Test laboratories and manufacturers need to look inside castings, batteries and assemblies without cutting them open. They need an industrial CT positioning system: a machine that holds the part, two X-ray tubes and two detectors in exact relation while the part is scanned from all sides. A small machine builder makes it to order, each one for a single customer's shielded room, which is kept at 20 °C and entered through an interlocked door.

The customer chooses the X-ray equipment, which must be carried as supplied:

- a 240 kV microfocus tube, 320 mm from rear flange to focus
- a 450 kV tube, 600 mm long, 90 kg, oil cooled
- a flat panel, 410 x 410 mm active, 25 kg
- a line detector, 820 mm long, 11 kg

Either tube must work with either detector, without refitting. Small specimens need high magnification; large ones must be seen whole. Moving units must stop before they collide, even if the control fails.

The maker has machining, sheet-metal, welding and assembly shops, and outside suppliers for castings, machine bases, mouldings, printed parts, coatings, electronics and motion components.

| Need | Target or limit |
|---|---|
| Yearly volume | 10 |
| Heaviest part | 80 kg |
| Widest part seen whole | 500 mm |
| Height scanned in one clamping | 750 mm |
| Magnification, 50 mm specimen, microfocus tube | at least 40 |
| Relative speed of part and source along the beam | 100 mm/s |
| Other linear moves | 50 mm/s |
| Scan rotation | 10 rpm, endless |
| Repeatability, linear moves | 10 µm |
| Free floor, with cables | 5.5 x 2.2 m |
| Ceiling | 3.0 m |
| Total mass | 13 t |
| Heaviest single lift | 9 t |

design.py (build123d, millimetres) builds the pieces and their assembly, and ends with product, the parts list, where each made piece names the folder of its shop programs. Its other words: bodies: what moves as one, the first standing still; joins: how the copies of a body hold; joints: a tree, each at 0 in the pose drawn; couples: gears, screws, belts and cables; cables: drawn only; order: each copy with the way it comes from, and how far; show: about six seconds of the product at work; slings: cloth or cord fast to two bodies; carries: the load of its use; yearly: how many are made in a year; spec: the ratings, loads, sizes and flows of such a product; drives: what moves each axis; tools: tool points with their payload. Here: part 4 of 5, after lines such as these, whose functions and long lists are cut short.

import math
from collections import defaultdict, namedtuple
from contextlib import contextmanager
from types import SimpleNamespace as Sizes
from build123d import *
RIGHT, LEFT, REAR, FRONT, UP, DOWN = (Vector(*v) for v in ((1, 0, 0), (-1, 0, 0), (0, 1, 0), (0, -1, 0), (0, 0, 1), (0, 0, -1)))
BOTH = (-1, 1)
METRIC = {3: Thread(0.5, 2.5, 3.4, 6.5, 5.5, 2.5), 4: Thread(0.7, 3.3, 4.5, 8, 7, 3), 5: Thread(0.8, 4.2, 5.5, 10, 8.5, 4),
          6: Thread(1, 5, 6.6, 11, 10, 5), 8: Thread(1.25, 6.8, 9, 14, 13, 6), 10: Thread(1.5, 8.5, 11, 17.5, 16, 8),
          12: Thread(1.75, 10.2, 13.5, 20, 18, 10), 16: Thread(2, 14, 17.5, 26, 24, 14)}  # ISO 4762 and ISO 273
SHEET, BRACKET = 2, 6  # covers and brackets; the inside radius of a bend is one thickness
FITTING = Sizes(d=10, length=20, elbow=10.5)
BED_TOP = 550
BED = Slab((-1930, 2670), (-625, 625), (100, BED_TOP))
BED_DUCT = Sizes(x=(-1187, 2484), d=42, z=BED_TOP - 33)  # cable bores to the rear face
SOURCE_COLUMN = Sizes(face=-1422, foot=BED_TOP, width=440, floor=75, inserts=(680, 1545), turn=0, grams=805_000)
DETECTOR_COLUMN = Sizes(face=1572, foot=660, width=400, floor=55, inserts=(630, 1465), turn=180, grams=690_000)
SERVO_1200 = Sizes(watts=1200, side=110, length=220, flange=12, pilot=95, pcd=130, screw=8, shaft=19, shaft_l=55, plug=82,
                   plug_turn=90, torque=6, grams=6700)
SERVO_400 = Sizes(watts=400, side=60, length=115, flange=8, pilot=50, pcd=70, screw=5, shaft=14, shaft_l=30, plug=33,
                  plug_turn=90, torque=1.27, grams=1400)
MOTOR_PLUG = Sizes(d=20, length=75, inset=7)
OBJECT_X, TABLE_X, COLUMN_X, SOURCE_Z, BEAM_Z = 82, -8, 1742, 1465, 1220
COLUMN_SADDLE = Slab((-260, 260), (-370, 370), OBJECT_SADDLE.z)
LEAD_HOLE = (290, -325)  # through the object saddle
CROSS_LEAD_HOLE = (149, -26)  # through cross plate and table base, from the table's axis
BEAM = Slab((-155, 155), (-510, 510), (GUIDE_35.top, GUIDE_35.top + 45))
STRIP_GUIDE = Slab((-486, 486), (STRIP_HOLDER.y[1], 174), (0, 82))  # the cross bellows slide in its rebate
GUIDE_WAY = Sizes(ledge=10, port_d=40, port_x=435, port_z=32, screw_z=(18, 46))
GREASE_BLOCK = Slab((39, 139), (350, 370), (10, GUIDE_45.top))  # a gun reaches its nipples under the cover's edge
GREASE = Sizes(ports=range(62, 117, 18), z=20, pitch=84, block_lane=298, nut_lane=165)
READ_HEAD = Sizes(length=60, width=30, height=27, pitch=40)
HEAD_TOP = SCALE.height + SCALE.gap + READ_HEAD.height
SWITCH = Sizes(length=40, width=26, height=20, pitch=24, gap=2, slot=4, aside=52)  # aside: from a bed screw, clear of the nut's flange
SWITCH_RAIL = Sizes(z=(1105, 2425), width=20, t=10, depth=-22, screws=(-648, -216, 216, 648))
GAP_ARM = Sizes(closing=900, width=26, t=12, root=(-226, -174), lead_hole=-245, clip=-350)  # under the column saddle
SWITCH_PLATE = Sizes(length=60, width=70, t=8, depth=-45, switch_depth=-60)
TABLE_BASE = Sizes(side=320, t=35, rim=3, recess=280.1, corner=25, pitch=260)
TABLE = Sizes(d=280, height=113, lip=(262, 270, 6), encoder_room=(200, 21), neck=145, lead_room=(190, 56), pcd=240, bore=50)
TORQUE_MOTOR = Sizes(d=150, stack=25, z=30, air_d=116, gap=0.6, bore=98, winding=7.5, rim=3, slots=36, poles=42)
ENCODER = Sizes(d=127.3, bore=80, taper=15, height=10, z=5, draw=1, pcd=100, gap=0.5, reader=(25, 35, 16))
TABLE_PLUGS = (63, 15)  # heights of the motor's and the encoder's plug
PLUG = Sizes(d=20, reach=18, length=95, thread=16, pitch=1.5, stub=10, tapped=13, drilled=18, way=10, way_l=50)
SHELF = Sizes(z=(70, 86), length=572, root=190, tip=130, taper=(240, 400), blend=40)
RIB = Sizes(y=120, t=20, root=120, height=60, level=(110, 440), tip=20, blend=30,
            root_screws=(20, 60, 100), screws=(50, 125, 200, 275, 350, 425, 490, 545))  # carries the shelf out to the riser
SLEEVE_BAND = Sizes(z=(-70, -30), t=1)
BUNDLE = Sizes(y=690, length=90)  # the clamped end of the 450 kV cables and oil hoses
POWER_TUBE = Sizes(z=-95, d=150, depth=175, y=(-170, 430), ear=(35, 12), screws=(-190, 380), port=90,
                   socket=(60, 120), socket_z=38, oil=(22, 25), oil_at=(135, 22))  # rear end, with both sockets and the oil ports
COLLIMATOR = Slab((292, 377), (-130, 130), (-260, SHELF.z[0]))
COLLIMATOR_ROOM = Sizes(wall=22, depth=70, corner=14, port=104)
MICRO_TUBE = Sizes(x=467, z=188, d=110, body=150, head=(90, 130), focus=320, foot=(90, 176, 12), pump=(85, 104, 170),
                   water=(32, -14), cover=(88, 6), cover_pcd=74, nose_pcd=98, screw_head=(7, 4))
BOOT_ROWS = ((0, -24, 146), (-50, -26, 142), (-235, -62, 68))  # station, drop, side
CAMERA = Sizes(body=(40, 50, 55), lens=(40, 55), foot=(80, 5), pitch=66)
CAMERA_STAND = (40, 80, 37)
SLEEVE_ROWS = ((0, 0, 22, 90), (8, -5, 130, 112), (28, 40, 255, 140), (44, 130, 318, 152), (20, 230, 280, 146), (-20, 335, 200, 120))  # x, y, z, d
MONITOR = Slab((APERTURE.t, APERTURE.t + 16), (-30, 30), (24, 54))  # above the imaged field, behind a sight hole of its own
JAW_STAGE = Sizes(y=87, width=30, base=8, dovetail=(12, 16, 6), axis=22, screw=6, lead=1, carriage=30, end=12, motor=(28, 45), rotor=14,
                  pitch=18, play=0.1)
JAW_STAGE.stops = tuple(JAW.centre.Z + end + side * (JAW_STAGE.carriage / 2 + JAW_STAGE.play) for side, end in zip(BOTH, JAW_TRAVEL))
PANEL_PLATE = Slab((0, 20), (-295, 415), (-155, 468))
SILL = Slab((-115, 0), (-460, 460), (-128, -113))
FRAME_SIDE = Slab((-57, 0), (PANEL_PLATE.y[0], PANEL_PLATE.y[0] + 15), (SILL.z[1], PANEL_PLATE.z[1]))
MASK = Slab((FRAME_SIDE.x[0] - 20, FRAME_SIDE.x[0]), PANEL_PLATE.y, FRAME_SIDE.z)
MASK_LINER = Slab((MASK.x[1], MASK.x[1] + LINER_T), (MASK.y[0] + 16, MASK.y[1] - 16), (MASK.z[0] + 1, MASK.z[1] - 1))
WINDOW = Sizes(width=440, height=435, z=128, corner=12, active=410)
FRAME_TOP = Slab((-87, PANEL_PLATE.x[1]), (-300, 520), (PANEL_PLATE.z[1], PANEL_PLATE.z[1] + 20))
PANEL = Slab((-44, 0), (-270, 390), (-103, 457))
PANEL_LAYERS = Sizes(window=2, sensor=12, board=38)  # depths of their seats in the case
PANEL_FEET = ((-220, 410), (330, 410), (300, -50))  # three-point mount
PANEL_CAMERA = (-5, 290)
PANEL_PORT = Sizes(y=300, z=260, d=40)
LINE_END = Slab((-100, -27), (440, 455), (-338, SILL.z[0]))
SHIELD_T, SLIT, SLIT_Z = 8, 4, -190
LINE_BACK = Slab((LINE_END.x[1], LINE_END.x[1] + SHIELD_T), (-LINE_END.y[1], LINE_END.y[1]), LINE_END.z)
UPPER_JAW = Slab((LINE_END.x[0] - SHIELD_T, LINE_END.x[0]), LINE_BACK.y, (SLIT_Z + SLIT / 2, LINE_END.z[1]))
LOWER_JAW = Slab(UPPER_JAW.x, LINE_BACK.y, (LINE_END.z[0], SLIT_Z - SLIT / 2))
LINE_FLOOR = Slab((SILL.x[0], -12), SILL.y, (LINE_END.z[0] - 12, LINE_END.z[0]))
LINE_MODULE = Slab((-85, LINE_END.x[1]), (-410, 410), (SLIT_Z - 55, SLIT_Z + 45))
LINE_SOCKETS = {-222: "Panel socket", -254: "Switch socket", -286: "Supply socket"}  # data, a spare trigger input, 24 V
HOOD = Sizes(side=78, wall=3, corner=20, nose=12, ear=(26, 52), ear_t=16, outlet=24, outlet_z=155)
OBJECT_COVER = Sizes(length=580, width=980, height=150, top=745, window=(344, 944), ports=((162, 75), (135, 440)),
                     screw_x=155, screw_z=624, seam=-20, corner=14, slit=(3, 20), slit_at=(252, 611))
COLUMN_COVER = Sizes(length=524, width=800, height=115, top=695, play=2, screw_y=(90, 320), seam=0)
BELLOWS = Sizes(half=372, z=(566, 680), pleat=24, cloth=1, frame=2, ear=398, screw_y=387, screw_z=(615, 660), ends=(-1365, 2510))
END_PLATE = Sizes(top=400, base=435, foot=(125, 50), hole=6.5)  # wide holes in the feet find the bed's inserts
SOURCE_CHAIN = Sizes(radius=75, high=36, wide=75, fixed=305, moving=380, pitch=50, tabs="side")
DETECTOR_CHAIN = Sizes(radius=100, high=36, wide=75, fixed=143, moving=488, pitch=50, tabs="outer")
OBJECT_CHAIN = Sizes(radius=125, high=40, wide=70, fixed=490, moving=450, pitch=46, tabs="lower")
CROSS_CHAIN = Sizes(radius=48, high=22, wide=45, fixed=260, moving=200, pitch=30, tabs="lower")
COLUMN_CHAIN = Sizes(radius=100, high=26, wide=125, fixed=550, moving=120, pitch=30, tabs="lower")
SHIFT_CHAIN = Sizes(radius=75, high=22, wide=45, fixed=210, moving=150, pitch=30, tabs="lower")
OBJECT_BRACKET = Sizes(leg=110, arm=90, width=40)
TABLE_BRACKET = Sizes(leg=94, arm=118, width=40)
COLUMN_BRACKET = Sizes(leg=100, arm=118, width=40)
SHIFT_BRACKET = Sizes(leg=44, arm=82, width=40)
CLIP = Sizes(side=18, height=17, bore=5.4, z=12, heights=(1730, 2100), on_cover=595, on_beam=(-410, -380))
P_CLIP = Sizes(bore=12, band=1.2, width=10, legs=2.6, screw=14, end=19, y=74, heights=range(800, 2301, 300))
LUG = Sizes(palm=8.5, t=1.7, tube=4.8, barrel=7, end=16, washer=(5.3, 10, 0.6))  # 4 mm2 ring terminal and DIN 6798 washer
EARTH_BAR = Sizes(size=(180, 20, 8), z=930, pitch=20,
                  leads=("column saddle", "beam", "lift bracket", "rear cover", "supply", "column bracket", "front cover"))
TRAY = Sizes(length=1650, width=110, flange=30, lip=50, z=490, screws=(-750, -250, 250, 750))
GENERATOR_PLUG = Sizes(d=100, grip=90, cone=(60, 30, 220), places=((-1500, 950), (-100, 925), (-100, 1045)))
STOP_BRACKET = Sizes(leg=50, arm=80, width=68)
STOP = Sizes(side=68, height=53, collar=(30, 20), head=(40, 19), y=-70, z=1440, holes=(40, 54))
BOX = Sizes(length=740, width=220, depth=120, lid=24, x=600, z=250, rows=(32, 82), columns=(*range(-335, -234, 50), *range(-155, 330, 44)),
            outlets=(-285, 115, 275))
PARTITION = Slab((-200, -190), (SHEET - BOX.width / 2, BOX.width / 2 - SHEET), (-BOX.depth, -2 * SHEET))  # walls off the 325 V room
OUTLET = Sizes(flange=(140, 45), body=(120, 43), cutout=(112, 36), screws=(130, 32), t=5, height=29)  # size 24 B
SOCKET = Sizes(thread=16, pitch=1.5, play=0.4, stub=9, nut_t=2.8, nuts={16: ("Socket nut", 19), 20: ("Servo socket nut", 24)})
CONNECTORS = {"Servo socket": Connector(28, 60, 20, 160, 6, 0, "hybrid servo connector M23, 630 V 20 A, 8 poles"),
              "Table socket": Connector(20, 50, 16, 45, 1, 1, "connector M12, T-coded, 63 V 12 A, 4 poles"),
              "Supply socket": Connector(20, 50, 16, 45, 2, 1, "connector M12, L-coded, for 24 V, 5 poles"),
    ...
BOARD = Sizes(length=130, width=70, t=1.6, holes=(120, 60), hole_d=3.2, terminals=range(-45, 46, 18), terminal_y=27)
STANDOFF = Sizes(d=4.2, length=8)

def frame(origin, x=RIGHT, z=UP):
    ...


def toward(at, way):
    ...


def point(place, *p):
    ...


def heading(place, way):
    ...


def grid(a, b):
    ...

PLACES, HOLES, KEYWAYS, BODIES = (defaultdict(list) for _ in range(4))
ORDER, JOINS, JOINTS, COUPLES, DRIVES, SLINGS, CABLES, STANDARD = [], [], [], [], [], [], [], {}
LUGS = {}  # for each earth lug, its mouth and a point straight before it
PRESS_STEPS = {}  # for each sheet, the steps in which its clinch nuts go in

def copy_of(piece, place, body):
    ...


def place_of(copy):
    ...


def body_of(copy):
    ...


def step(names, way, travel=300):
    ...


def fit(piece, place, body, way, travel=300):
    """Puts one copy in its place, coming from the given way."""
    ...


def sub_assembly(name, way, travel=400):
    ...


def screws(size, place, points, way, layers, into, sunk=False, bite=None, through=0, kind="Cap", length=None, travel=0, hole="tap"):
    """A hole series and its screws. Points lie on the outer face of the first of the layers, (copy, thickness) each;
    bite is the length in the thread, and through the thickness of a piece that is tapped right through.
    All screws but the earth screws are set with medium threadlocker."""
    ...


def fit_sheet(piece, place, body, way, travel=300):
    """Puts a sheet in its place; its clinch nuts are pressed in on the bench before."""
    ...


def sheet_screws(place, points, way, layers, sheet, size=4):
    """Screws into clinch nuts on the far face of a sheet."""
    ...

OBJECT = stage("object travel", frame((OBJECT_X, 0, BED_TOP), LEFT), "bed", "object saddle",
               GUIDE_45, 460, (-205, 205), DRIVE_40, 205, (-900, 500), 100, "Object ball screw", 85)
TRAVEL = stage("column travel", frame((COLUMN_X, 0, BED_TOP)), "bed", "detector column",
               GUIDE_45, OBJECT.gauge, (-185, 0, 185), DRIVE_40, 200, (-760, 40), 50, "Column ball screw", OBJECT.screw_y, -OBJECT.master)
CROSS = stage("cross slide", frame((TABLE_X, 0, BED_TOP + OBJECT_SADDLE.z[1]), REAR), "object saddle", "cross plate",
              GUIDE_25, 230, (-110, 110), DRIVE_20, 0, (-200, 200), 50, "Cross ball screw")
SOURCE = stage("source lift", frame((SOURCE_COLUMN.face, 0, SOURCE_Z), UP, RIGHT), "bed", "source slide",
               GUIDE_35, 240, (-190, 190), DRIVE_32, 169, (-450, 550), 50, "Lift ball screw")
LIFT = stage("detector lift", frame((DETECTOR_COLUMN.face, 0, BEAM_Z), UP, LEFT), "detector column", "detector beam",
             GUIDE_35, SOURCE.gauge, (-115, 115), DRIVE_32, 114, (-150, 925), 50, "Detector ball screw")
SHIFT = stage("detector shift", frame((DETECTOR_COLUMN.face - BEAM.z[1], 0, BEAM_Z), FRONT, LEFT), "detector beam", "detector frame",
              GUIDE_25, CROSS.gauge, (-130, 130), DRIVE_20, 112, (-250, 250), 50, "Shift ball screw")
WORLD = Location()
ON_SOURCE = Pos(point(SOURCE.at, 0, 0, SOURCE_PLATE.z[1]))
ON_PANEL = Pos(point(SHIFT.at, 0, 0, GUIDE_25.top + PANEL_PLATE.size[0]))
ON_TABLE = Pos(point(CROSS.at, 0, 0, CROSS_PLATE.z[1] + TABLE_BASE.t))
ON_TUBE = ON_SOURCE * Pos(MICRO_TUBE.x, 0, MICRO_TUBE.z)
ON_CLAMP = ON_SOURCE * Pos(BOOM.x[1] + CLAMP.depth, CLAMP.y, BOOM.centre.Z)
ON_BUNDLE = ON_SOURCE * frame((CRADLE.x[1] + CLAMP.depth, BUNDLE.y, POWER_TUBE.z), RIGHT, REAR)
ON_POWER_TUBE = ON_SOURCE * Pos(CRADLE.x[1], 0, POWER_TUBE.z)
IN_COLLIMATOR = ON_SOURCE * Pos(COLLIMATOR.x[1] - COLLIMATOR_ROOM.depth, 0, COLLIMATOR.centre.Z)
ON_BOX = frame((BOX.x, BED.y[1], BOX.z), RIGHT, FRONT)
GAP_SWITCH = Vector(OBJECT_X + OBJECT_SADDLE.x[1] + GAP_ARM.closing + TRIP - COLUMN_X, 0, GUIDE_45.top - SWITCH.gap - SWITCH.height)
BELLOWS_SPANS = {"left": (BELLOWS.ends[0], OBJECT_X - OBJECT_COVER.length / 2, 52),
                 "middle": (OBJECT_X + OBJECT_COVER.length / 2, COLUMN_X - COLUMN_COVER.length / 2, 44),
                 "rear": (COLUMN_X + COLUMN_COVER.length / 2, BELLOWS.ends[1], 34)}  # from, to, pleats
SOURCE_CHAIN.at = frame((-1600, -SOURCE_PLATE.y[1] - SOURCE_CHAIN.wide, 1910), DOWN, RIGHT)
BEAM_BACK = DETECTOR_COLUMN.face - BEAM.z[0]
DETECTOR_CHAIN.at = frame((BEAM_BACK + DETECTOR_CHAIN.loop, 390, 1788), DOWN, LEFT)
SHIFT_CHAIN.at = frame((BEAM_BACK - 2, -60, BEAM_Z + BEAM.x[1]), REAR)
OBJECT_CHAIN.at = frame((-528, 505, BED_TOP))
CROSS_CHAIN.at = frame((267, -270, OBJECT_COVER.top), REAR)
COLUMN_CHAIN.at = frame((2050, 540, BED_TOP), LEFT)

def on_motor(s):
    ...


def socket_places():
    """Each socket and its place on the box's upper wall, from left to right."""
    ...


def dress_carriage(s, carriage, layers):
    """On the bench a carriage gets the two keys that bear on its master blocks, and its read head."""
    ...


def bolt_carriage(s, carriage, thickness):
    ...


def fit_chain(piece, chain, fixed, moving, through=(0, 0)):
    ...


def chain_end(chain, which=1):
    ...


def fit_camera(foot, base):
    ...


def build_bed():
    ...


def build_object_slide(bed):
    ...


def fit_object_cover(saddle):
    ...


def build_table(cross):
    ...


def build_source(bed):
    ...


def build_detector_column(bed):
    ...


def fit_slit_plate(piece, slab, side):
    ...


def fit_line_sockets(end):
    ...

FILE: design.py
def build_detectors(beam):
    at, body, thick = ON_PANEL, SHIFT.moves, PANEL_PLATE.size[0]
    heights = [FRAME_SIDE.centre.Z + z for z in (-240, -80, 80, 240)]
    with sub_assembly("panel frame", LEFT):
        back = fit("Panel plate", at * PANEL_PLATE.at, body, UP)
        sides = [fit("Frame side", at * Pos(0, y, 0) * FRAME_SIDE.at, body, LEFT) for y in (0, PANEL_PLATE.size[1] - FRAME_SIDE.size[1])]
        for side in sides:
            screws(6, at, [(thick, place_of(side).position.Y, z) for z in heights], RIGHT, [(back, thick)], side, sunk=True)
        end = chain_end(SHIFT_CHAIN)
        bracket = fit("Shift chain bracket", Pos(at.position.X + thick, end.Y, end.Z), body, RIGHT)
        screws(4, place_of(bracket), [(BRACKET, k * 11, 12 - SHIFT_BRACKET.leg) for k in BOTH], RIGHT, [(bracket, BRACKET)], back, kind="Button")
        dress_carriage(SHIFT, back, [(back, thick)])
    bolt_carriage(SHIFT, back, thick)
    fit_chain("Cable drag chain shift", SHIFT_CHAIN, beam, bracket, (0, BRACKET))
    window = at * Pos(PANEL.x[0], 0, WINDOW.z)
    layers = [("Panel window", PANEL_LAYERS.window / 2, 0), ("Panel sensor", PANEL_LAYERS.sensor - 1.5, 0), *(("Readout board", PANEL_LAYERS.board, 95 * k) for k in BOTH)]
    panel = step([copy_of("Flat panel case", at * PANEL.at, body), *(copy_of(piece, window * Pos(x, 0, z), body) for piece, x, z in layers)], LEFT)[0]
    screws(8, at, [(PANEL.x[0], y, z) for y, z in PANEL_FEET], LEFT, [(panel, PANEL.size[0])], back, sunk=True, through=thick)
    with sub_assembly("lined mask", LEFT):
        mask = fit("Panel mask", at * MASK.at, body, UP)
        JOINS.append([fit("Mask liner", at * MASK_LINER.at, body, RIGHT), mask, "glue"])
    top = fit("Frame top", at * FRAME_TOP.at, body, UP)
    sill = fit("Frame sill", at * SILL.at, body, LEFT)
    for side in sides:
        y, across = place_of(side).position.Y, [FRAME_SIDE.centre.X + k * 12 for k in BOTH]
        screws(6, at, [(MASK.x[0], y, z) for z in heights], LEFT, [(mask, MASK.size[0])], side, sunk=True)
        screws(6, at, [(x, y, FRAME_TOP.z[1]) for x in across], UP, [(top, FRAME_TOP.size[2])], side, sunk=True)
        screws(6, at, [(x, y, SILL.z[0]) for x in across], DOWN, [(sill, SILL.size[2])], side, sunk=True)
    fit_camera(at * Pos(*PANEL_CAMERA, FRAME_TOP.z[1]) * Rot(0, 0, 180), top)
    with sub_assembly("line detector", LEFT):
        rear = fit("Line back", at * LINE_BACK.at, body, UP)
        module = fit("Line detector", at * LINE_MODULE.at, body, LEFT)
        screws(6, at, [(LINE_BACK.x[1], y, LINE_MODULE.centre.Z + z) for y, z in grid(640, 60)], RIGHT, [(rear, SHIELD_T)], module)
        ends = [fit("Line end", at * LINE_END.at, body, LEFT), fit("Line socket end", at * LINE_END.opposite, body, LEFT)]
        upper, lower = fit_slit_plate("Upper slit plate", UPPER_JAW, 1), fit_slit_plate("Lower slit plate", LOWER_JAW, -1)
        floor = fit("Line floor", at * LINE_FLOOR.at, body, DOWN)
        across = [LINE_END.centre.X + k * 14 for k in BOTH]
        for end in ends:
            y = place_of(end).position.Y
            for shield, slab, x, way in ((rear, LINE_BACK, LINE_BACK.x[1], RIGHT), (upper, UPPER_JAW, UPPER_JAW.x[0], LEFT), (lower, LOWER_JAW, LOWER_JAW.x[0], LEFT)):
                screws(6, at, [(x, y, z) for z in (slab.z[0] + 15, slab.z[1] - 15)], way, [(shield, SHIELD_T)], end)
            screws(6, at, [(x, y, LINE_FLOOR.z[0]) for x in across], DOWN, [(floor, LINE_FLOOR.size[2])], end, sunk=True)
        fit_line_sockets(ends[1])
    for end in ends:
        screws(6, at, [(x, place_of(end).position.Y, SILL.z[1]) for x in across], UP, [(sill, SILL.size[2])], end, sunk=True)


def fit_end_plates(bed):
    plates = []
    for x, way in zip(BELLOWS.ends, (RIGHT, LEFT)):
        plates.append(fit("Bellows end plate", frame((x, 0, BED_TOP), way), "bed", UP))
        spots = [(x - END_PLATE.foot[0] / 2, y, BRACKET) for x, y in grid(60, 2 * END_PLATE.base - END_PLATE.foot[1])]
        screws(5, place_of(plates[-1]), spots, UP, [(plates[-1], BRACKET)], bed)
    return plates


def fit_earthed_bracket(which, place, body, tail):
    with sub_assembly(f"{which} bracket with its lug", REAR):
        bracket = fit(f"{which.title()} chain bracket", place, body, UP)
        fit_earth_lug(f"{which} bracket", place * frame((0, 0, -5 * BRACKET), tail, LEFT), bracket, BRACKET)
    return bracket


def fit_way_covers(bed, plates, object_cover, column_cover, table_base):
    walls = [dict.fromkeys(BOTH, plates[0]), object_cover, column_cover, dict.fromkeys(BOTH, plates[1])]
    for (which, (start, end, _)), ends in zip(BELLOWS_SPANS.items(), zip(walls, walls[1:])):
        bodies = [body_of(wall[1]) for wall in ends]
        bellows = fit(f"Folding bellows {which}", Pos(start, 0, BED_TOP), "bed" if "bed" in bodies else bodies[0], UP)
        for x, way, wall in zip((start + BELLOWS.frame, end - BELLOWS.frame), (RIGHT, LEFT), ends):
            for side in BOTH:
                series = WORLD, [(x, side * BELLOWS.screw_y, z) for z in BELLOWS.screw_z], way, [(bellows, BELLOWS.frame)], wall[side]
                if wall[side] in plates:
                    screws(4, *series, bite=BRACKET, through=BRACKET, kind="Button")
                else:
                    sheet_screws(*series)
        SLINGS.append([bellows, *bodies])
    end = chain_end(OBJECT_CHAIN)
    bracket = fit_earthed_bracket("object", frame((end.X, OBJECT_COVER.width / 2, end.Z), REAR), OBJECT.moves, FRONT)
    spots = [(BRACKET, k * 11, 12 - OBJECT_BRACKET.leg) for k in BOTH]
    screws(4, place_of(bracket), spots, RIGHT, [(bracket, BRACKET), (object_cover[1], SHEET)], "Strip holder-1", kind="Button")
    fit_chain("Cable drag chain object", OBJECT_CHAIN, bed, bracket, (0, BRACKET))
    end = chain_end(CROSS_CHAIN)
    bracket = fit("Table chain bracket", frame((TABLE_X + TABLE_BASE.side / 2, end.Y, end.Z)), CROSS.moves, FRONT)
    screws(4, place_of(bracket), [(BRACKET, k * 11, 7 - TABLE_BRACKET.leg) for k in BOTH], RIGHT, [(bracket, BRACKET)], table_base, kind="Button")
    fit_chain("Cable drag chain cross", CROSS_CHAIN, object_cover[1], bracket, (SHEET, BRACKET))
    end = chain_end(COLUMN_CHAIN)
    bracket = fit_earthed_bracket("column", frame((end.X, COLUMN_COVER.width / 2, end.Z), REAR), TRAVEL.moves, REAR)
    spots = [(BRACKET, k * 11, 12 - COLUMN_BRACKET.leg) for k in BOTH]
    screws(4, place_of(bracket), spots, RIGHT, [(bracket, BRACKET), (column_cover[1], SHEET)], "Bracket block-1", kind="Button")
    fit_chain("Cable drag chain column", COLUMN_CHAIN, bed, bracket, (0, BRACKET))


def fit_earth_lug(name, place, metal, through=0):
    """Each earth lead has a screw of its own, and a serrated washer that bites through the coat."""
    body, way, t = body_of(metal), heading(place, UP), LUG.washer[2]
    washer, lug = fit("Serrated lock washer", place, body, way, 20), fit("Earth lug", place * Pos(0, 0, t), body, way, 20)
    series = place, [(0, 0, t + LUG.t)], UP, [(lug, LUG.t), (washer, t)], metal
    if metal in PRESS_STEPS:
        sheet_screws(*series, 5)
    else:
        screws(5, *series, bite=through and through - 1, through=through, kind="Button")
    LUGS[name] = [point(place_of(lug), LUG.end + x, 0, LUG.tube / 2) for x in (0, 20)]


def build_connector_box(bed):
    with sub_assembly("connector box", REAR):
        box = fit_sheet("Connector box", ON_BOX, "bed", UP)
        for name, x in (("inlet", -60), ("to lid", 165)):
            fit_earth_lug(name, ON_BOX * frame((BOX.outlets[0] + x, SHEET - BOX.width / 2, -BOX.depth / 2), RIGHT, REAR), box)
        for side in BOTH:
            fit_earth_lug(("to tray", side), ON_BOX * frame((side * BOX.length / 2, 70, -BOX.depth / 2), REAR, RIGHT * side), box)
        posts = step([copy_of("Standoff", ON_BOX * toward((*p, 0), DOWN), "bed") for p in grid(*BOARD.holes)], FRONT)
        JOINS.extend([post, box, "press"] for post in posts)
        step([copy_of(piece, ON_BOX * at, "bed") for piece, at in socket_places()], UP)
        nuts = [(SOCKET.nuts[CONNECTORS[piece].thread][0], ON_BOX * at * Pos(0, 0, -SHEET - SOCKET.nut_t)) for piece, at in socket_places()]
        step([copy_of(piece, at, "bed") for piece, at in nuts], DOWN, 20)
        partition = fit("Box partition", ON_BOX * PARTITION.at, "bed", REAR)
        for side in BOTH:
            screws(4, ON_BOX, [(PARTITION.centre.X, side * BOX.width / 2, -row) for row in BOX.rows], REAR * side, [(box, SHEET)], partition, bite=10, kind="Button")
        board = fit("Sensor board", ON_BOX * frame((0, 0, -STANDOFF.length), RIGHT, DOWN), "bed", REAR)
        for post in posts:
            screws(3, place_of(post), [(0, 0, STANDOFF.length + BOARD.t)], UP, [(board, BOARD.t)], post, bite=4.4)
    screws(6, ON_BOX, [(*p, -SHEET) for p in grid(BOX.length - 60, BOX.width - 80)], DOWN, [(box, SHEET)], bed)
    with sub_assembly("box lid", REAR):
        lid = fit_sheet("Box lid", ON_BOX * frame((0, 0, -BOX.depth - 2 * SHEET), RIGHT, DOWN), "bed", UP)
        fit_earth_lug("lid", ON_BOX * frame((40, -80, -BOX.depth - SHEET), LEFT), lid)
        for x in BOX.outlets:
            outlet = fit("Cabinet connector", place_of(lid) * Pos(x, 0, 0), "bed", REAR)
            sheet_screws(place_of(outlet), [(*p, OUTLET.t) for p in grid(*OUTLET.screws)], UP, [(outlet, OUTLET.t)], lid)
    for side in BOTH:
        sheet_screws(ON_BOX, [(side * (BOX.length / 2 + SHEET), k * 60, 10 - BOX.depth) for k in BOTH], RIGHT * side, [(lid, SHEET)], box)
        trough = fit_sheet("Cable tray", Pos(BOX.x + side * (BOX.length + TRAY.length) / 2, BED.y[1], TRAY.z), "bed", REAR)
        screws(5, place_of(trough), [(x, SHEET, 10 - TRAY.flange) for x in TRAY.screws], REAR, [(trough, SHEET)], bed, kind="Button")
        fit_earth_lug(("tray", side), place_of(trough) * frame((side * (30 - TRAY.length / 2), TRAY.width, TRAY.lip / 2), DOWN, REAR), trough)
        fit_earth_lug(("to carriage", side), place_of(trough) * frame((side * (60 - TRAY.length / 2), TRAY.width - SHEET, TRAY.lip - 10), RIGHT * side, FRONT), trough)
    step([copy_of("Generator plug", toward((*p, GENERATOR_PLUG.d / 2), RIGHT), "bed") for p in GENERATOR_PLUG.places], UP)


def build():
    bed = build_bed()
    saddle, cross = build_object_slide(bed)
    column_cover, beam = build_detector_column(bed)
    build_detectors(beam)
    plates = fit_end_plates(bed)
    build_source(bed)
    table_base = build_table(cross)
    fit_way_covers(bed, plates, fit_object_cover(saddle), column_cover, table_base)
    build_connector_box(bed)


build()


# ================================================================ Cables and hoses

ORANGE, YELLOW, GREY, DARK, RED, BLUE, GREEN = (f"{colour} rubber" for colour in ("#e2652b", "#cfc23f", "#9a9ca0", "#25262a", "#d8404a", "#4a86d8", "#7fb03a"))
LEAD_D, DATA_D, SMALL_MOTOR_D, MOTOR_D, LOOM_D, WIRE_D, CORES_D, EARTH_D, WATER_D = 5, 8, 10, 12, 24, 3, 6, 4, 8
TABLE_D, GREASE_D = 6, 4
ON_BED, ON_COVER, UNDER_COVER = BED_TOP + 15, COLUMN_COVER.top + 8, OBJECT_COVER.top - 53  # heights at which cables run
SERVO_LINE, TABLE_LINE, SUPPLY_LINE, DATA_LINE, LIMIT_LINE, SAFETY_LINE, SCALE_LINE, RING_LINE, COLLIMATOR_LINE = CONNECTORS
EARTH_LINE = "Earth lug"
FREE_SOCKETS = {line: [ON_BOX * at for piece, at in socket_places() if piece == line] for line in CONNECTORS}
FREE_TERMINALS = [point(ON_BOX, x, BOARD.terminal_y, -STANDOFF.length - BOARD.t) for x in BOARD.terminals]


def cable(d, finish, *route, bend=0):
    """A cable by the corners of its route, which are rounded. A body's name holds for the corners after it, and so does a radius."""
    corners, body, radius = [], None, 0
    for item in route:
        if isinstance(item, str):
            body = item
        elif isinstance(item, (int, float)):
            radius = item
        else:
            corners.append((body, Vector(item), radius or bend or 3.3 * d))
    legs = [b[1] - a[1] for a, b in zip(corners, corners[1:])]
    reach = [0, *(r * math.tan(math.radians(a.get_angle(b)) / 2) for a, b, (_, _, r) in zip(legs, legs[1:], corners[1:])), 0]
    share = [1, *(min(1, leg.length / (a + b + 0.01)) for leg, a, b in zip(legs, reach, reach[1:])), 1]
    through = []
    for k, leg in enumerate(legs):
        for n, sign in ((k, 1), (k + 1, -1)):
            at = corners[n][1] + leg.normalized() * sign * reach[n] * min(share[n:n + 2])
            if not through or (at - Vector(through[-1][1])).length > 1:
                through.append([corners[n][0], [round(v, 1) for v in at], [round(v, 3) for v in leg.normalized()]])
    CABLES.append({"d": d, "finish": finish, "through": through})


def in_chain(chain, d):
    """The way through a chain from its moving end, beside the cables that are in it."""
    y, h, r = chain.filled + d / 2, chain.high / 2, chain.radius
    chain.filled += d + 1
    start, top, bottom, end = (point(chain.at, x, y, z) for x, z in ((chain.moving, h + 2 * r), (-r, h + 2 * r), (-r, h), (chain.fixed, h)))
    return start, [r, top, chain.on, bottom, 0], end


def in_tray(d, line, x):
    """Along the tray to a free socket of the line's kind, which is wired to the sensor board or to a cabinet connector; an earth lead ends on the tray's lug."""
    side, lane = (1 if x > BOX.x else -1), sum(map(len, FREE_SOCKETS.values()))
    if line == EARTH_LINE:
        lug = LUGS["to carriage", side][0]
        return [(x, lug.Y, lug.Z), lug]
    socket, kind = FREE_SOCKETS[line].pop(-1 if side > 0 else 0), CONNECTORS[line]
    top, stub = point(socket, 0, 0, kind.height), point(socket, 0, 0, -SOCKET.stub)
    pin = point(ON_BOX, BOX.outlets[kind.outlet] + 3 * lane - 45, 8 * (lane % 2), -BOX.depth - 2 * SHEET)
    pin = FREE_TERMINALS.pop(-1 if side > 0 else 0) if line == LIMIT_LINE else pin
    cable(CORES_D if line in (SERVO_LINE, TABLE_LINE) else WIRE_D, GREY, "bed", stub, stub + DOWN * 25, (pin.X, BED.y[1] + BOX.depth / 2, pin.Z), pin)
    y, z = BED.y[1] + 20 + 12 * (lane % 7), TRAY.z + 13 + 12 * (lane // 7 % 2)
    run = [(top.X + 160 * side, y, z)] if abs(top.X - x) > 240 else []
    return [(x, y, z), *run, (top.X, top.Y, z + d), top]


def over_edge(d, line, x):
    return [(x, BED.y[1] + 20, ON_BED), *in_tray(d, line, x + math.copysign(40 + 5 * d, BOX.x - x))]


def off_object_saddle(d, line, dx, dy):
    x, y = OBJECT_X + OBJECT_COVER.ports[1][0] + dx, OBJECT_COVER.ports[1][1] + dy
    start, inside, end = in_chain(OBJECT_CHAIN, d)
    turn = end.X + 660 - end.Y
    return [(x, y, UNDER_COVER), (x, y, start.Z + 20), (x - 90, start.Y, start.Z), *inside, (turn, end.Y, end.Z), (turn, BED.y[1] + 20, ON_BED), *in_tray(d, line, turn + 60)]


def off_cross_plate(d, line, x, dx):
    start, inside, end = in_chain(CROSS_CHAIN, d)
    port, y = Vector(OBJECT_X + dx, 0) + Vector(OBJECT_COVER.ports[0]), start.Y + 30 + (start.X - x) / 2
    return [(x, y, start.Z), (start.X, y, start.Z), *inside, end + REAR * 20, port + UP * (end.Z + 16), port + UP * UNDER_COVER, *off_object_saddle(d, line, dx, 0)]


def off_column(d, line):
    start, inside, end = in_chain(COLUMN_CHAIN, d)
    x, turn = start.X + 250 - start.Y, end.X - 600 + end.Y
    return [(x, start.Y, ON_COVER + d), (x + 130, start.Y, start.Z), *inside, (turn, end.Y, end.Z), *over_edge(d, line, turn)]


def down_from_beam(d, z):
    start, inside, end = in_chain(DETECTOR_CHAIN, d)
    return [(start.X, start.Y, z), *inside, end + DOWN * 200]


def off_beam(d, line, z):
    *route, end = down_from_beam(d, z)
    return [*route, end, (end.X, end.Y - 100, ON_COVER), *off_column(d, line)]


def off_frame(d, line, y):
    start, inside, end = in_chain(SHIFT_CHAIN, d)
    drop, low = Vector(BEAM_BACK + 15, end.Y + 100 + BEAM_BACK - end.X), BEAM_Z - 60
    return [(start.X, y, start.Z), *inside, end + REAR * 45, drop + UP * (end.Z + d), drop + UP * low, *off_beam(d, line, low)]


def switch_ends(s):
    """The end faces of a stage's two limit switches, which are wired in series."""
    (first, inner), (outer, last) = ([point(at, side * SWITCH.length / 2, 0, SWITCH.height / 2) for side in BOTH] for at in s.switches)
    return first, inner, outer, last


def wire_bed():
    for s, x in zip((OBJECT, TRAVEL), BED_DUCT.x):
        plug, (_, inner, outer, _) = point(on_motor(s), SERVO_1200.plug - MOTOR_PLUG.inset, 0, SERVO_1200.length - 4), switch_ends(s)
        cable(MOTOR_D, ORANGE, "bed", plug, (x, plug.Y, plug.Z), (x, plug.Y, BED_DUCT.z), (x, BED.y[1] + 45, BED_DUCT.z), *in_tray(MOTOR_D, SERVO_LINE, x - 100 * s.along.X))
        cable(LEAD_D, YELLOW, "bed", inner, outer)
        side, x = point(s.switches[1], 0, -SWITCH.width / 2, SWITCH.height / 2), x + 12 * s.along.X
        cable(LEAD_D, YELLOW, "bed", side, (side.X, 0, side.Z), (x, 0, side.Z), *in_tray(LEAD_D, LIMIT_LINE, x))


def pipe_grease(s):
    """Lines from a saddle's grease blocks to its guide blocks and its nut."""
    home, high, mouth = s.at.inverse(), s.guide.port, GREASE_BLOCK.y[0] - FITTING.length
    for (user, side), x in s.grease_feeds.items():
        end, lane = point(home, *(s.nut_line if user == "nut" else s.grease_lines[user, side])), side * GREASE.block_lane
        if user == "nut":
            way = [(x, lane - 30, high), (x, GREASE.nut_lane, high), (x + 60, GREASE.nut_lane, end.Z), (end.X, GREASE.nut_lane, end.Z)]
        elif user:
            way = [(x + math.copysign(60, user), lane, high), (end.X, lane, high)]
        else:
            way = [(x, lane - side * 30, high)]
        cable(GREASE_D, GREY, s.moves, *(point(s.at, *p) for p in [(x, side * mouth, GREASE.z), (x, lane, GREASE.z), *way, end]))


def wire_object_slide():
    at, body = ON_TABLE, CROSS.moves
    for line, finish, z, x, dx in zip((TABLE_LINE, RING_LINE), (ORANGE, DARK), TABLE_PLUGS, (175, 188), (6, -3)):
        plug, level = point(at, PLUG.length, -TABLE.d / 2 - PLUG.reach, z), chain_end(CROSS_CHAIN).Z + CROSS_CHAIN.high / 2
        cable(TABLE_D, finish, body, plug, plug + RIGHT * 45, (x, plug.Y + 45, level), *off_cross_plate(TABLE_D, line, x, dx))
    (motor_z, z), stub, lane = TABLE_PLUGS, PLUG.stub - TABLE.d / 2, ENCODER.d / 2 + ENCODER.reader[0] - 8
    cable(TABLE_D, GREY, body, point(at, 0, stub, motor_z), point(at, 0, 6 - TORQUE_MOTOR.d / 2, motor_z))
    for side in BOTH:
        way = [(side * LEAD_D / 2, stub), (side * LEAD_D / 2, -lane), (side * lane / 2, -lane), (side * lane, -lane / 2), (side * lane, -ENCODER.reader[1] / 2)]
        cable(LEAD_D, GREY, body, *(point(at, *p, z) for p in way))
    head, x = point(CROSS.head_at, CROSS_LEAD_HOLE[1], -READ_HEAD.width / 2, HEAD_TOP - 8), TABLE_X + CROSS_LEAD_HOLE[0]
    cable(LEAD_D, YELLOW, body, head, (x, head.Y, head.Z), (x, head.Y, level), *off_cross_plate(LEAD_D, SCALE_LINE, x, -10))
    body, plug = CROSS.on, point(on_motor(CROSS), SERVO_400.plug - MOTOR_PLUG.inset, 9, SERVO_400.length - 15)
    way = point(CROSS.at, GUIDE_WAY.port_x + 6, -STRIP_GUIDE.centre.Y, GUIDE_WAY.port_z)
    cable(SMALL_MOTOR_D, ORANGE, body, plug, way, *off_object_saddle(SMALL_MOTOR_D, SERVO_LINE, -2, 9))
    _, inner, outer, last = switch_ends(CROSS)
    cable(LEAD_D, YELLOW, body, inner, outer)
    cable(LEAD_D, YELLOW, body, last, last + REAR * 25, (last.X, way.Y - 10, UNDER_COVER), *off_object_saddle(LEAD_D, LIMIT_LINE, -5, -9))
    head = point(OBJECT.head_at, -READ_HEAD.length / 2, 0, HEAD_TOP - 13)
    cable(LEAD_D, GREY, body, head, (*LEAD_HOLE, head.Z), (*LEAD_HOLE, UNDER_COVER), (LEAD_HOLE[0], 300, UNDER_COVER), *off_object_saddle(LEAD_D, SCALE_LINE, 3, -10))


def wire_column(s, column, side, level):
    """The motor cable, limit lead and stop lead of a column, as far as its foot."""
    plug, (first, inner, outer, _) = point(place_of(s.plug), 0, 0, MOTOR_PLUG.length), switch_ends(s)
    on_rail = [point(at, k * 70, SWITCH_RAIL.depth - SWITCH_PLATE.switch_depth, CLIP.z - SWITCH_PLATE.t) for at, k in zip(s.switches, (1, -1))]
    cable(LEAD_D, YELLOW, s.on, inner, inner + UP * 15, *on_rail, outer + DOWN * 15, outer)
    back = column.face + side * column.width
    stop = Vector(back + side * (STOP_BRACKET.arm - STOP.side / 2), STOP.y - 14, STOP.z - STOP.side / 2)
    x, y, _ = point(s.at, 0, P_CLIP.y, P_CLIP.bore / 2 + P_CLIP.band)
    motor = [plug, plug + DOWN * 20, (x, y, plug.Z - 90), Vector(x, y, level)]
    return motor, first, [stop, stop + DOWN * 30, (back + 8 * side, stop.Y, stop.Z - 120), (back + 8 * side, stop.Y, level)]


def wire_detectors():
    motor, limit, stop = wire_column(LIFT, DETECTOR_COLUMN, 1, ON_COVER)
    body, back, under = LIFT.on, stop[-1][0], BEAM_Z + BEAM.x[0] - 20
    cable(MOTOR_D, ORANGE, body, *motor, (motor[-1].X, 280, ON_COVER), *off_column(MOTOR_D, SERVO_LINE))
    cable(LEAD_D, YELLOW, body, limit, limit + DOWN * 60, 200, (1595, -175, 850), 0, (1690, -175, ON_COVER), (back + 8, -175, ON_COVER), (back + 8, 200, ON_COVER),
          *off_column(LEAD_D, LIMIT_LINE))
    cable(LEAD_D, DARK, body, *stop, (back, 190, ON_COVER), *off_column(LEAD_D, SAFETY_LINE))
    head, y = point(TRAVEL.head_at, 0, READ_HEAD.width / 2, HEAD_TOP - 19), COLUMN_COVER.width / 2 + CLIP.z
    cable(LEAD_D, GREY, body, head, (head.X, y, head.Z), (head.X, y, ON_COVER), *off_column(LEAD_D, SCALE_LINE))
    low, over, channel = GAP_SWITCH.Z + CLIP.z, COLUMN_SADDLE.z[1] + 15, DETECTOR_COLUMN.face - COLUMN_X + 25
    gap = [(GAP_SWITCH.X + SWITCH.length / 2, 0, low), (GAP_ARM.lead_hole, 0, low), (GAP_ARM.lead_hole, 0, over), (channel, 0, over), (channel, 0, over + 45),
           (channel - 65, 0, over + 45), (channel - 65, 80, ON_COVER - BED_TOP), (channel - 65, 310, ON_COVER - BED_TOP)]
    cable(LEAD_D, YELLOW, body, *(point(TRAVEL.at, *p) for p in gap), *off_column(LEAD_D, SAFETY_LINE))
    body, plug = LIFT.moves, point(on_motor(SHIFT), 0, 0, SERVO_400.length)
    outlet = Vector(plug.X, BEAM.y[0] - HOOD.outlet_z, plug.Z)
    cable(SMALL_MOTOR_D, ORANGE, body, plug, outlet, 60, outlet + DOWN * 150, (1495, -480, under), 0, (1495, 280, under),
          *off_beam(SMALL_MOTOR_D, SERVO_LINE, under - 20))
    _, inner, outer, last = switch_ends(SHIFT)
    cable(LEAD_D, YELLOW, body, inner, outer)
    x, over = BEAM_BACK + 8, BEAM_Z + BEAM.x[1] + 35
    clips = [(BEAM_BACK - CLIP.side / 2, y, BEAM_Z + BEAM.x[1] + CLIP.z) for y in (BEAM.y[0] - 10, CLIP.on_beam[1] + 30)]
    cable(LEAD_D, YELLOW, body, last, 20, last + FRONT * 110, (last.X, -540, 990), (*clips[0][:2], 990), 0, *clips, (x, -300, over), (x, 235, over), (x, 235, 1140),
          *off_beam(LEAD_D, LIMIT_LINE, 1140))
    head = point(LIFT.head_at, -READ_HEAD.length / 2, 0, HEAD_TOP - 13)
    cable(LEAD_D, GREY, body, head, head + DOWN * 70, *off_beam(LEAD_D, SCALE_LINE, head.Z - 70))
    at, body, level = ON_PANEL, SHIFT.moves, chain_end(SHIFT_CHAIN).Z + SHIFT_CHAIN.high / 2
    plug = point(at, 0, PANEL_PORT.y, PANEL_PORT.z)
    cable(DATA_D, DARK, body, plug, plug + RIGHT * 55, *off_frame(DATA_D, DATA_LINE, 180))
    for z, line in LINE_SOCKETS.items():
        face = point(at, LINE_END.centre.X, -LINE_END.y[1] - SHEET, z)
        module = point(at, LINE_END.centre.X, LINE_MODULE.y[0] + max(LINE_MODULE.z[0] - z, 0), max(z, LINE_MODULE.z[0]))
        cable(LEAD_D, GREY, body, face + REAR * SOCKET.stub, face + REAR * 25, module)
        if d := {DATA_LINE: DATA_D, SUPPLY_LINE: LEAD_D}.get(line):
            plug, x, y = face + FRONT * CONNECTORS[line].height, point(at, *PANEL_PLATE.centre).X, PANEL_PLATE.y[1] + 44 - 3 * d
            cable(d, GREY, body, plug, plug + FRONT * 35, (x, plug.Y - 35, plug.Z), (x, y, plug.Z), (x, y, level), *off_frame(d, line, y - 90))
    camera = point(at, PANEL_CAMERA[0] + CAMERA.body[0] / 2, PANEL_CAMERA[1], FRAME_TOP.z[1] + CAMERA_STAND[2] + 30)
    cable(LEAD_D, DARK, body, camera, camera + RIGHT * 25, (camera.X + 25, 250, level), *off_frame(LEAD_D, DATA_LINE, 250))
    head = point(SHIFT.head_at, 0, READ_HEAD.width / 2, HEAD_TOP - 8)
    cable(LEAD_D, GREY, body, head, (head.X, 0, over), (head.X, 200, over), (head.X, 200, level), *off_frame(LEAD_D, SCALE_LINE, 200))

def wire_loom():
    """Collimator, camera and pump have a lead each. These share a sleeve before and after the chain, and lie side by side in it."""
    body, t, chain, bend = SOURCE.moves, MICRO_TUBE, SOURCE_CHAIN, 3.3 * LOOM_D
    stub = COLLIMATOR.y[0] + SOCKET.stub
    motor_z, socket_x = -JAW_STAGE.stops[1] - JAW_STAGE.end - JAW_STAGE.motor[1] + 8, COLLIMATOR_ROOM.depth - COLLIMATOR.size[0] / 2
    for x, y, z in ((MONITOR.centre.X, MONITOR.y[0], MONITOR.centre.Z), (JAW_STAGE.axis, JAW_STAGE.y - JAW_STAGE.motor[0] / 2, motor_z)):
        cable(LEAD_D, GREY, body, *(point(IN_COLLIMATOR, *p) for p in ((socket_x, stub, 0), (socket_x, stub + 30, 0), (x, stub + 30, z), (x, y, z))))
    plug, branch = point(IN_COLLIMATOR, socket_x, COLLIMATOR.y[0] - CONNECTORS[COLLIMATOR_LINE].height, 0), Vector(-1200, -275, 1545)
    top, foot = (point(chain.at, run + 90, 12, z) for run, z in ((chain.moving, chain.loop - chain.high / 2), (chain.fixed, chain.high / 2)))
    first = [plug + FRONT * 85, branch + RIGHT * 90]
    upper = [branch + LEFT * 110, (-1400, -440, 1400), (-1480, -440, 1250), (top.X, top.Y, 1250), top]
    lower = [foot, foot + DOWN * 40, (-1595, -176, 1360), (-1595, -176, 780), (-1700, -270, ON_BED), (-1905, -270, ON_BED), (-1905, 450, ON_BED), (-1540, 610, ON_BED)]
    cable(LOOM_D, DARK, body, plug + FRONT * 5, *first, *upper)
    cable(LOOM_D, DARK, "bed", *lower)
    leads, level = [(DATA_D, COLLIMATOR_LINE, [plug, bend, *first])], point(ON_SOURCE, 0, 0, SHELF.z[1] + RIB.height).Z + 4
    for line, x, y, z, lane in ((DATA_LINE, t.body + t.head[0] - 45, -20, 135, -124), (SUPPLY_LINE, t.pump[1], -t.pump[0] / 2, 108, -116)):
        at = point(ON_TUBE, x, y, z)
        leads.append((LEAD_D, line, [at, (at.X - 10, lane, at.Z), (at.X - 10, lane, level), (-1040, lane, level), (-1060, -170, level), (-1110, branch.Y, branch.Z), branch]))
    for d, line, way in leads:
        start, inside, end = in_chain(chain, d)
        cable(d, DARK, body, *way, bend, *upper, 0, start + DOWN * 35, *inside, end + DOWN * 35, bend, *lower, 0, *over_edge(d, line, -1440))
    head, (start, inside, end) = point(SOURCE.head_at, -READ_HEAD.length / 2, 0, HEAD_TOP - 13), in_chain(chain, LEAD_D)
    cable(LEAD_D, GREY, body, head, head + DOWN * 110, (start.X, start.Y, head.Z - 110), *inside, end + DOWN * 35, bend, *lower, 0, *over_edge(LEAD_D, SCALE_LINE, -1440))


def wire_source():
    motor, limit, stop = wire_column(SOURCE, SOURCE_COLUMN, -1, ON_BED)
    cable(MOTOR_D, ORANGE, "bed", *motor, *over_edge(MOTOR_D, SERVO_LINE, motor[-1].X))
    cable(LEAD_D, YELLOW, "bed", limit, (limit.X, limit.Y, ON_BED), *over_edge(LEAD_D, LIMIT_LINE, limit.X))
    cable(LEAD_D, DARK, "bed", *stop, (stop[-1][0], 400, ON_BED), *over_edge(LEAD_D, SAFETY_LINE, -1440))
    body, t = SOURCE.moves, MICRO_TUBE
    shelf, mouth = point(ON_SOURCE, 0, 0, SHELF.z[1]).Z + 5, point(ON_CLAMP, *SLEEVE_ROWS[-1][:3])
    for finish, z, rise, lane in zip((BLUE, RED), t.water, (136, 150), (-97, -105)):
        pipe, pump = point(ON_TUBE, t.body - 75, -t.d / 2 - 5, z), point(ON_TUBE, t.pump[1] - t.pump[0] / 2, -10, rise)
        cable(WATER_D, finish, body, pipe, pipe + LEFT * 20, (-860, -84, pipe.Z), (-1000, -84, pipe.Z), (-965, -45, pump.Z + 10), pump, bend=60)
        head = point(ON_TUBE, t.body + 40 - z, -25, -t.head[1] / 2)
        cable(WATER_D, DARK, body, mouth, (mouth.X, lane, mouth.Z - 40), (-1100, lane, shelf), (-760, lane, shelf), (head.X, head.Y, shelf), head)
    pump = point(ON_TUBE, t.pump[1] - t.pump[0] / 2, 10, t.pump[2] - 8)
    cable(22, DARK, body, pump, 80, (-1090, 60, pump.Z + 45), 0, (-1100, 20, mouth.Z), mouth)  # backing line of the turbo pump
    cable(36, DARK, body, point(ON_TUBE, BOOT_ROWS[-1][0], 0, BOOT_ROWS[-1][1]), point(ON_SOURCE, 70, 0, 116), mouth + Vector(-33, -8, 6), bend=110)
    # Each tube's sleeved bundle of high-voltage cables and hoses hangs from its clamp to the floor; it is drawn as one cable, without the hoses' ends
    near, *pair = (Vector(*p, GENERATOR_PLUG.d / 2) for p in GENERATOR_PLUG.places)
    clamp = point(ON_CLAMP, 0, 0, SLEEVE_BAND.z[0])
    cable(85, DARK, body, clamp, (-1290, -500, 900), "bed", (-1580, -500, 780), (-2120, -330, 1200), (-2150, 500, 900), (-2050, near.Y, near.Z), near, bend=300)
    t, fork = POWER_TUBE, (pair[0] + pair[1]) / 2 + LEFT * 400
    entry, clamp = (point(ON_BUNDLE, 0, 0, side * BUNDLE.length / 2) for side in BOTH)
    cable(75, DARK, body, clamp, (clamp.X, fork.Y, clamp.Z), "bed", (clamp.X, fork.Y, fork.Z), fork)
    for side, socket, plug in zip(BOTH, PLACES["Tube socket"], pair):
        oil = point(ON_POWER_TUBE, t.oil_at[0], t.y[1] + t.oil[1], side * t.oil_at[1])
        for d, start, end in ((30, point(socket, 0, 0, t.socket[1]), entry + UP * side * 24), (16, oil, entry + Vector(30, 0, side * 9))):
            cable(d, DARK, body, start, start + REAR * 22, end + FRONT * 22, end)
        cable(30, DARK, "bed", fork, fork + RIGHT * 80, plug + LEFT * 80, plug)


def wire_box():
    """The board's supply, and protective earth from the cabinet to the box, and from there to the lid, the trays and the object saddle."""
    cable(LEAD_D, GREY, "bed", *(point(ON_BOX, *p) for p in (
        (0, -BOARD.terminal_y, -STANDOFF.length - BOARD.t), (0, -BOARD.terminal_y, -60), (BOX.outlets[2], -10, -60), (BOX.outlets[2], -10, -BOX.depth - 2 * SHEET))))
    inlet = [point(ON_BOX, BOX.outlets[0], -10, z) for z in (-BOX.depth - 2 * SHEET, -BOX.depth / 2)]
    cable(EARTH_D, GREEN, "bed", *LUGS["inlet"], *inlet[::-1])
    cable(EARTH_D, GREEN, "bed", *LUGS["to lid"], point(ON_BOX, -40, -55, -25), *LUGS["lid"][::-1])
    for side in BOTH:
        cable(EARTH_D, GREEN, "bed", *LUGS["to tray", side], *LUGS["tray", side][::-1])
    cable(EARTH_D, GREEN, CROSS.on, *LUGS["saddle"], *off_object_saddle(EARTH_D, EARTH_LINE, 9, 9))
    lug, (x, y) = LUGS["object bracket"][0], (OBJECT_X + OBJECT_COVER.ports[1][0] - 12, OBJECT_COVER.ports[1][1])
    cable(EARTH_D, GREEN, CROSS.on, lug, (x - 50, lug.Y, lug.Z), (x, y, lug.Z), (x, y, UNDER_COVER - 20), *LUGS["to object bracket"][::-1])


def earth_column():
    """The bar on the travelling column has a lead from the tray, and one to each piece that a motor cable lies on."""
    lug, bar = {name: LUGS[name][0] for name in LUGS}, {name: LUGS["bar", name][0] for name in EARTH_BAR.leads}
    cable(EARTH_D, GREEN, LIFT.on, bar["supply"], (bar["supply"].X, bar["supply"].Y, ON_COVER), *off_column(EARTH_D, EARTH_LINE))
    lane, low, high, channel = bar["supply"].Y, ON_COVER + 20, EARTH_BAR.z - 80, DETECTOR_COLUMN.face + 25
    chain, (_, y, z) = down_from_beam(EARTH_D, lug["beam"].Z), lug["column saddle"]
    ways = {"column saddle": [(channel, y, z), (channel, y, low), (channel - 72, y, low), (channel - 72, lane, low)],
            "beam": [LUGS["beam"][1], *chain, (chain[-1].X, chain[-1].Y, high)],
            "lift bracket": [(lug["lift bracket"].X, lug["lift bracket"].Y, high)],
            "rear cover": [LUGS["rear cover"][1]],
            "column bracket": [(bar["column bracket"].X, lug["column bracket"].Y, lug["column bracket"].Z)],
            "front cover": [(lug["front cover"].X, lane, lug["front cover"].Z)]}
    for name, way in ways.items():
        cable(EARTH_D, GREEN, LIFT.moves if name == "beam" else LIFT.on, lug[name], *way, (bar[name].X, lane, Vector(way[-1]).Z), bar[name])


wire_loom()
wire_source()
wire_bed()
wire_object_slide()
wire_detectors()
wire_box()
earth_column()
pipe_grease(OBJECT)
pipe_grease(TRAVEL)


# ================================================================ Bill of materials

ALUMINIUM, STEEL_SHEET = "aluminium 6061-T6", "steel DC01"
BLACK, ANODISED_BLACK, WHITE, STONE = "#1c1d20 paint", "#232527 anodised", "#e6e6ea paint", "#4a4c52 stone"


def thread(male, d, pitch, start, end):
    return {"male": male, "d": d, "pitch": pitch, "from": list(start), "to": list(end)}


def axial(male, d, pitch, start, end):
    return thread(male, d, pitch, (0, 0, start), (0, 0, end))


def port(y, z, depth):
    """The M16 x 1.5 thread of a connector in a piece's front wall."""
    return thread(False, SOCKET.thread, SOCKET.pitch, (0, y, z), (0, y + depth, z))


def tapped(piece):
    return [thread(False, h.size, METRIC[h.size].pitch, h.at, Vector(h.at) + Vector(h.way) * h.depth) for h in HOLES[piece] if h.kind == "tap"]


def made(material, finish, *pieces, threads=()):
    return {piece: {"folder": piece.lower().replace(" ", "_"), "material": material, "finish": finish, "threads": [*tapped(piece), *threads]} for piece in pieces}


def bought(piece, name, material, finish, grams=None, threads=(), **more):
    return {piece: {"bought": name, "material": material, "finish": finish, "threads": [*tapped(piece), *threads], **({"grams": grams} if grams else {}), **more}}


def guide_pieces(guide, rail):
    name = f"profile rail and carriage {guide.size}, standard, {guide.kn} kN"
    return bought(rail, name, "bearing steel", "bright steel") | bought(f"Guide block {guide.size}", name, "bearing steel", "ground steel", guide.grams)


def drive_pieces(drive, *stages):
    n, servo, (_, lock_l, pitch), pieces = drive.d, drive.servo, drive.lock, {}
    screw = f"ball screw and nut {n} x {drive.lead}, {drive.kn} kN" + ", with safety nut" * bool(drive.safety_l)
    motor = f"AC servo motor {servo.watts} W 230 V, {servo.torque} N m, absolute encoder" + ", spring-applied brake 3.2 N m" * (drive.ratio > 1)
    for s in stages:
        threads = [axial(True, n, drive.lead, 0, -s.thread_l), axial(True, drive.journal, pitch, drive.journal_l, 2 * drive.ring_w - 2)]
        pieces |= bought(s.screw, screw, "bearing steel", "bright steel", threads=threads)
    for ring in ("inner", "outer"):
        pieces |= bought(f"Paired bearing {ring} {n}", f"angular contact ball bearing {drive.bearings[0]}, matched pair", "bearing steel", "ground steel")
        pieces |= bought(f"End bearing {ring} {n}", f"deep groove ball bearing {drive.bearings[1]}-2RS", "bearing steel", "ground steel")
    return (pieces | bought(f"Ball nut {n}", screw, "bearing steel", "grey steel", threads=[axial(False, n, drive.lead, drive.flange_t, -drive.nut_l - drive.safety_l)])
            | bought(f"Lock nut {n}", f"bearing lock nut M{drive.journal}x{pitch} with locking pins", "steel", "blackened steel",
                     threads=[axial(False, drive.journal, pitch, 0, lock_l)])
            | bought(f"Circlip {n}", f"shaft circlip DIN 471 {drive.journal} x {drive.clip[1]}", "spring steel", "blackened steel", flexible=True)
            | bought(f"Buffer {n}", f"polyurethane stop ring for a {n} mm screw", "TPU", "#30302e plastic")
            | bought(f"Coupling {n}", f"bellows coupling {drive.coupling}, {drive.coupling_nm} N m, with clamping hubs, bores {drive.end[0]} and {servo.shaft}",
                     "aluminium", "aluminium")
            | bought(f"Servo case {servo.watts}", motor, "aluminium", BLACK, 0.7 * servo.grams)
            | bought(f"Servo rotor {servo.watts}", motor, "steel", "bright steel", 0.3 * servo.grams)
            | (bought("Motor plug", motor, "brass", "nickel", 90) if drive.ratio > 1 else {})
            | made(ALUMINIUM, ANODISED_BLACK, *(f"{piece} {n}" for piece in ("Drive housing", "Bearing cap", "End support", "Nut housing"))))
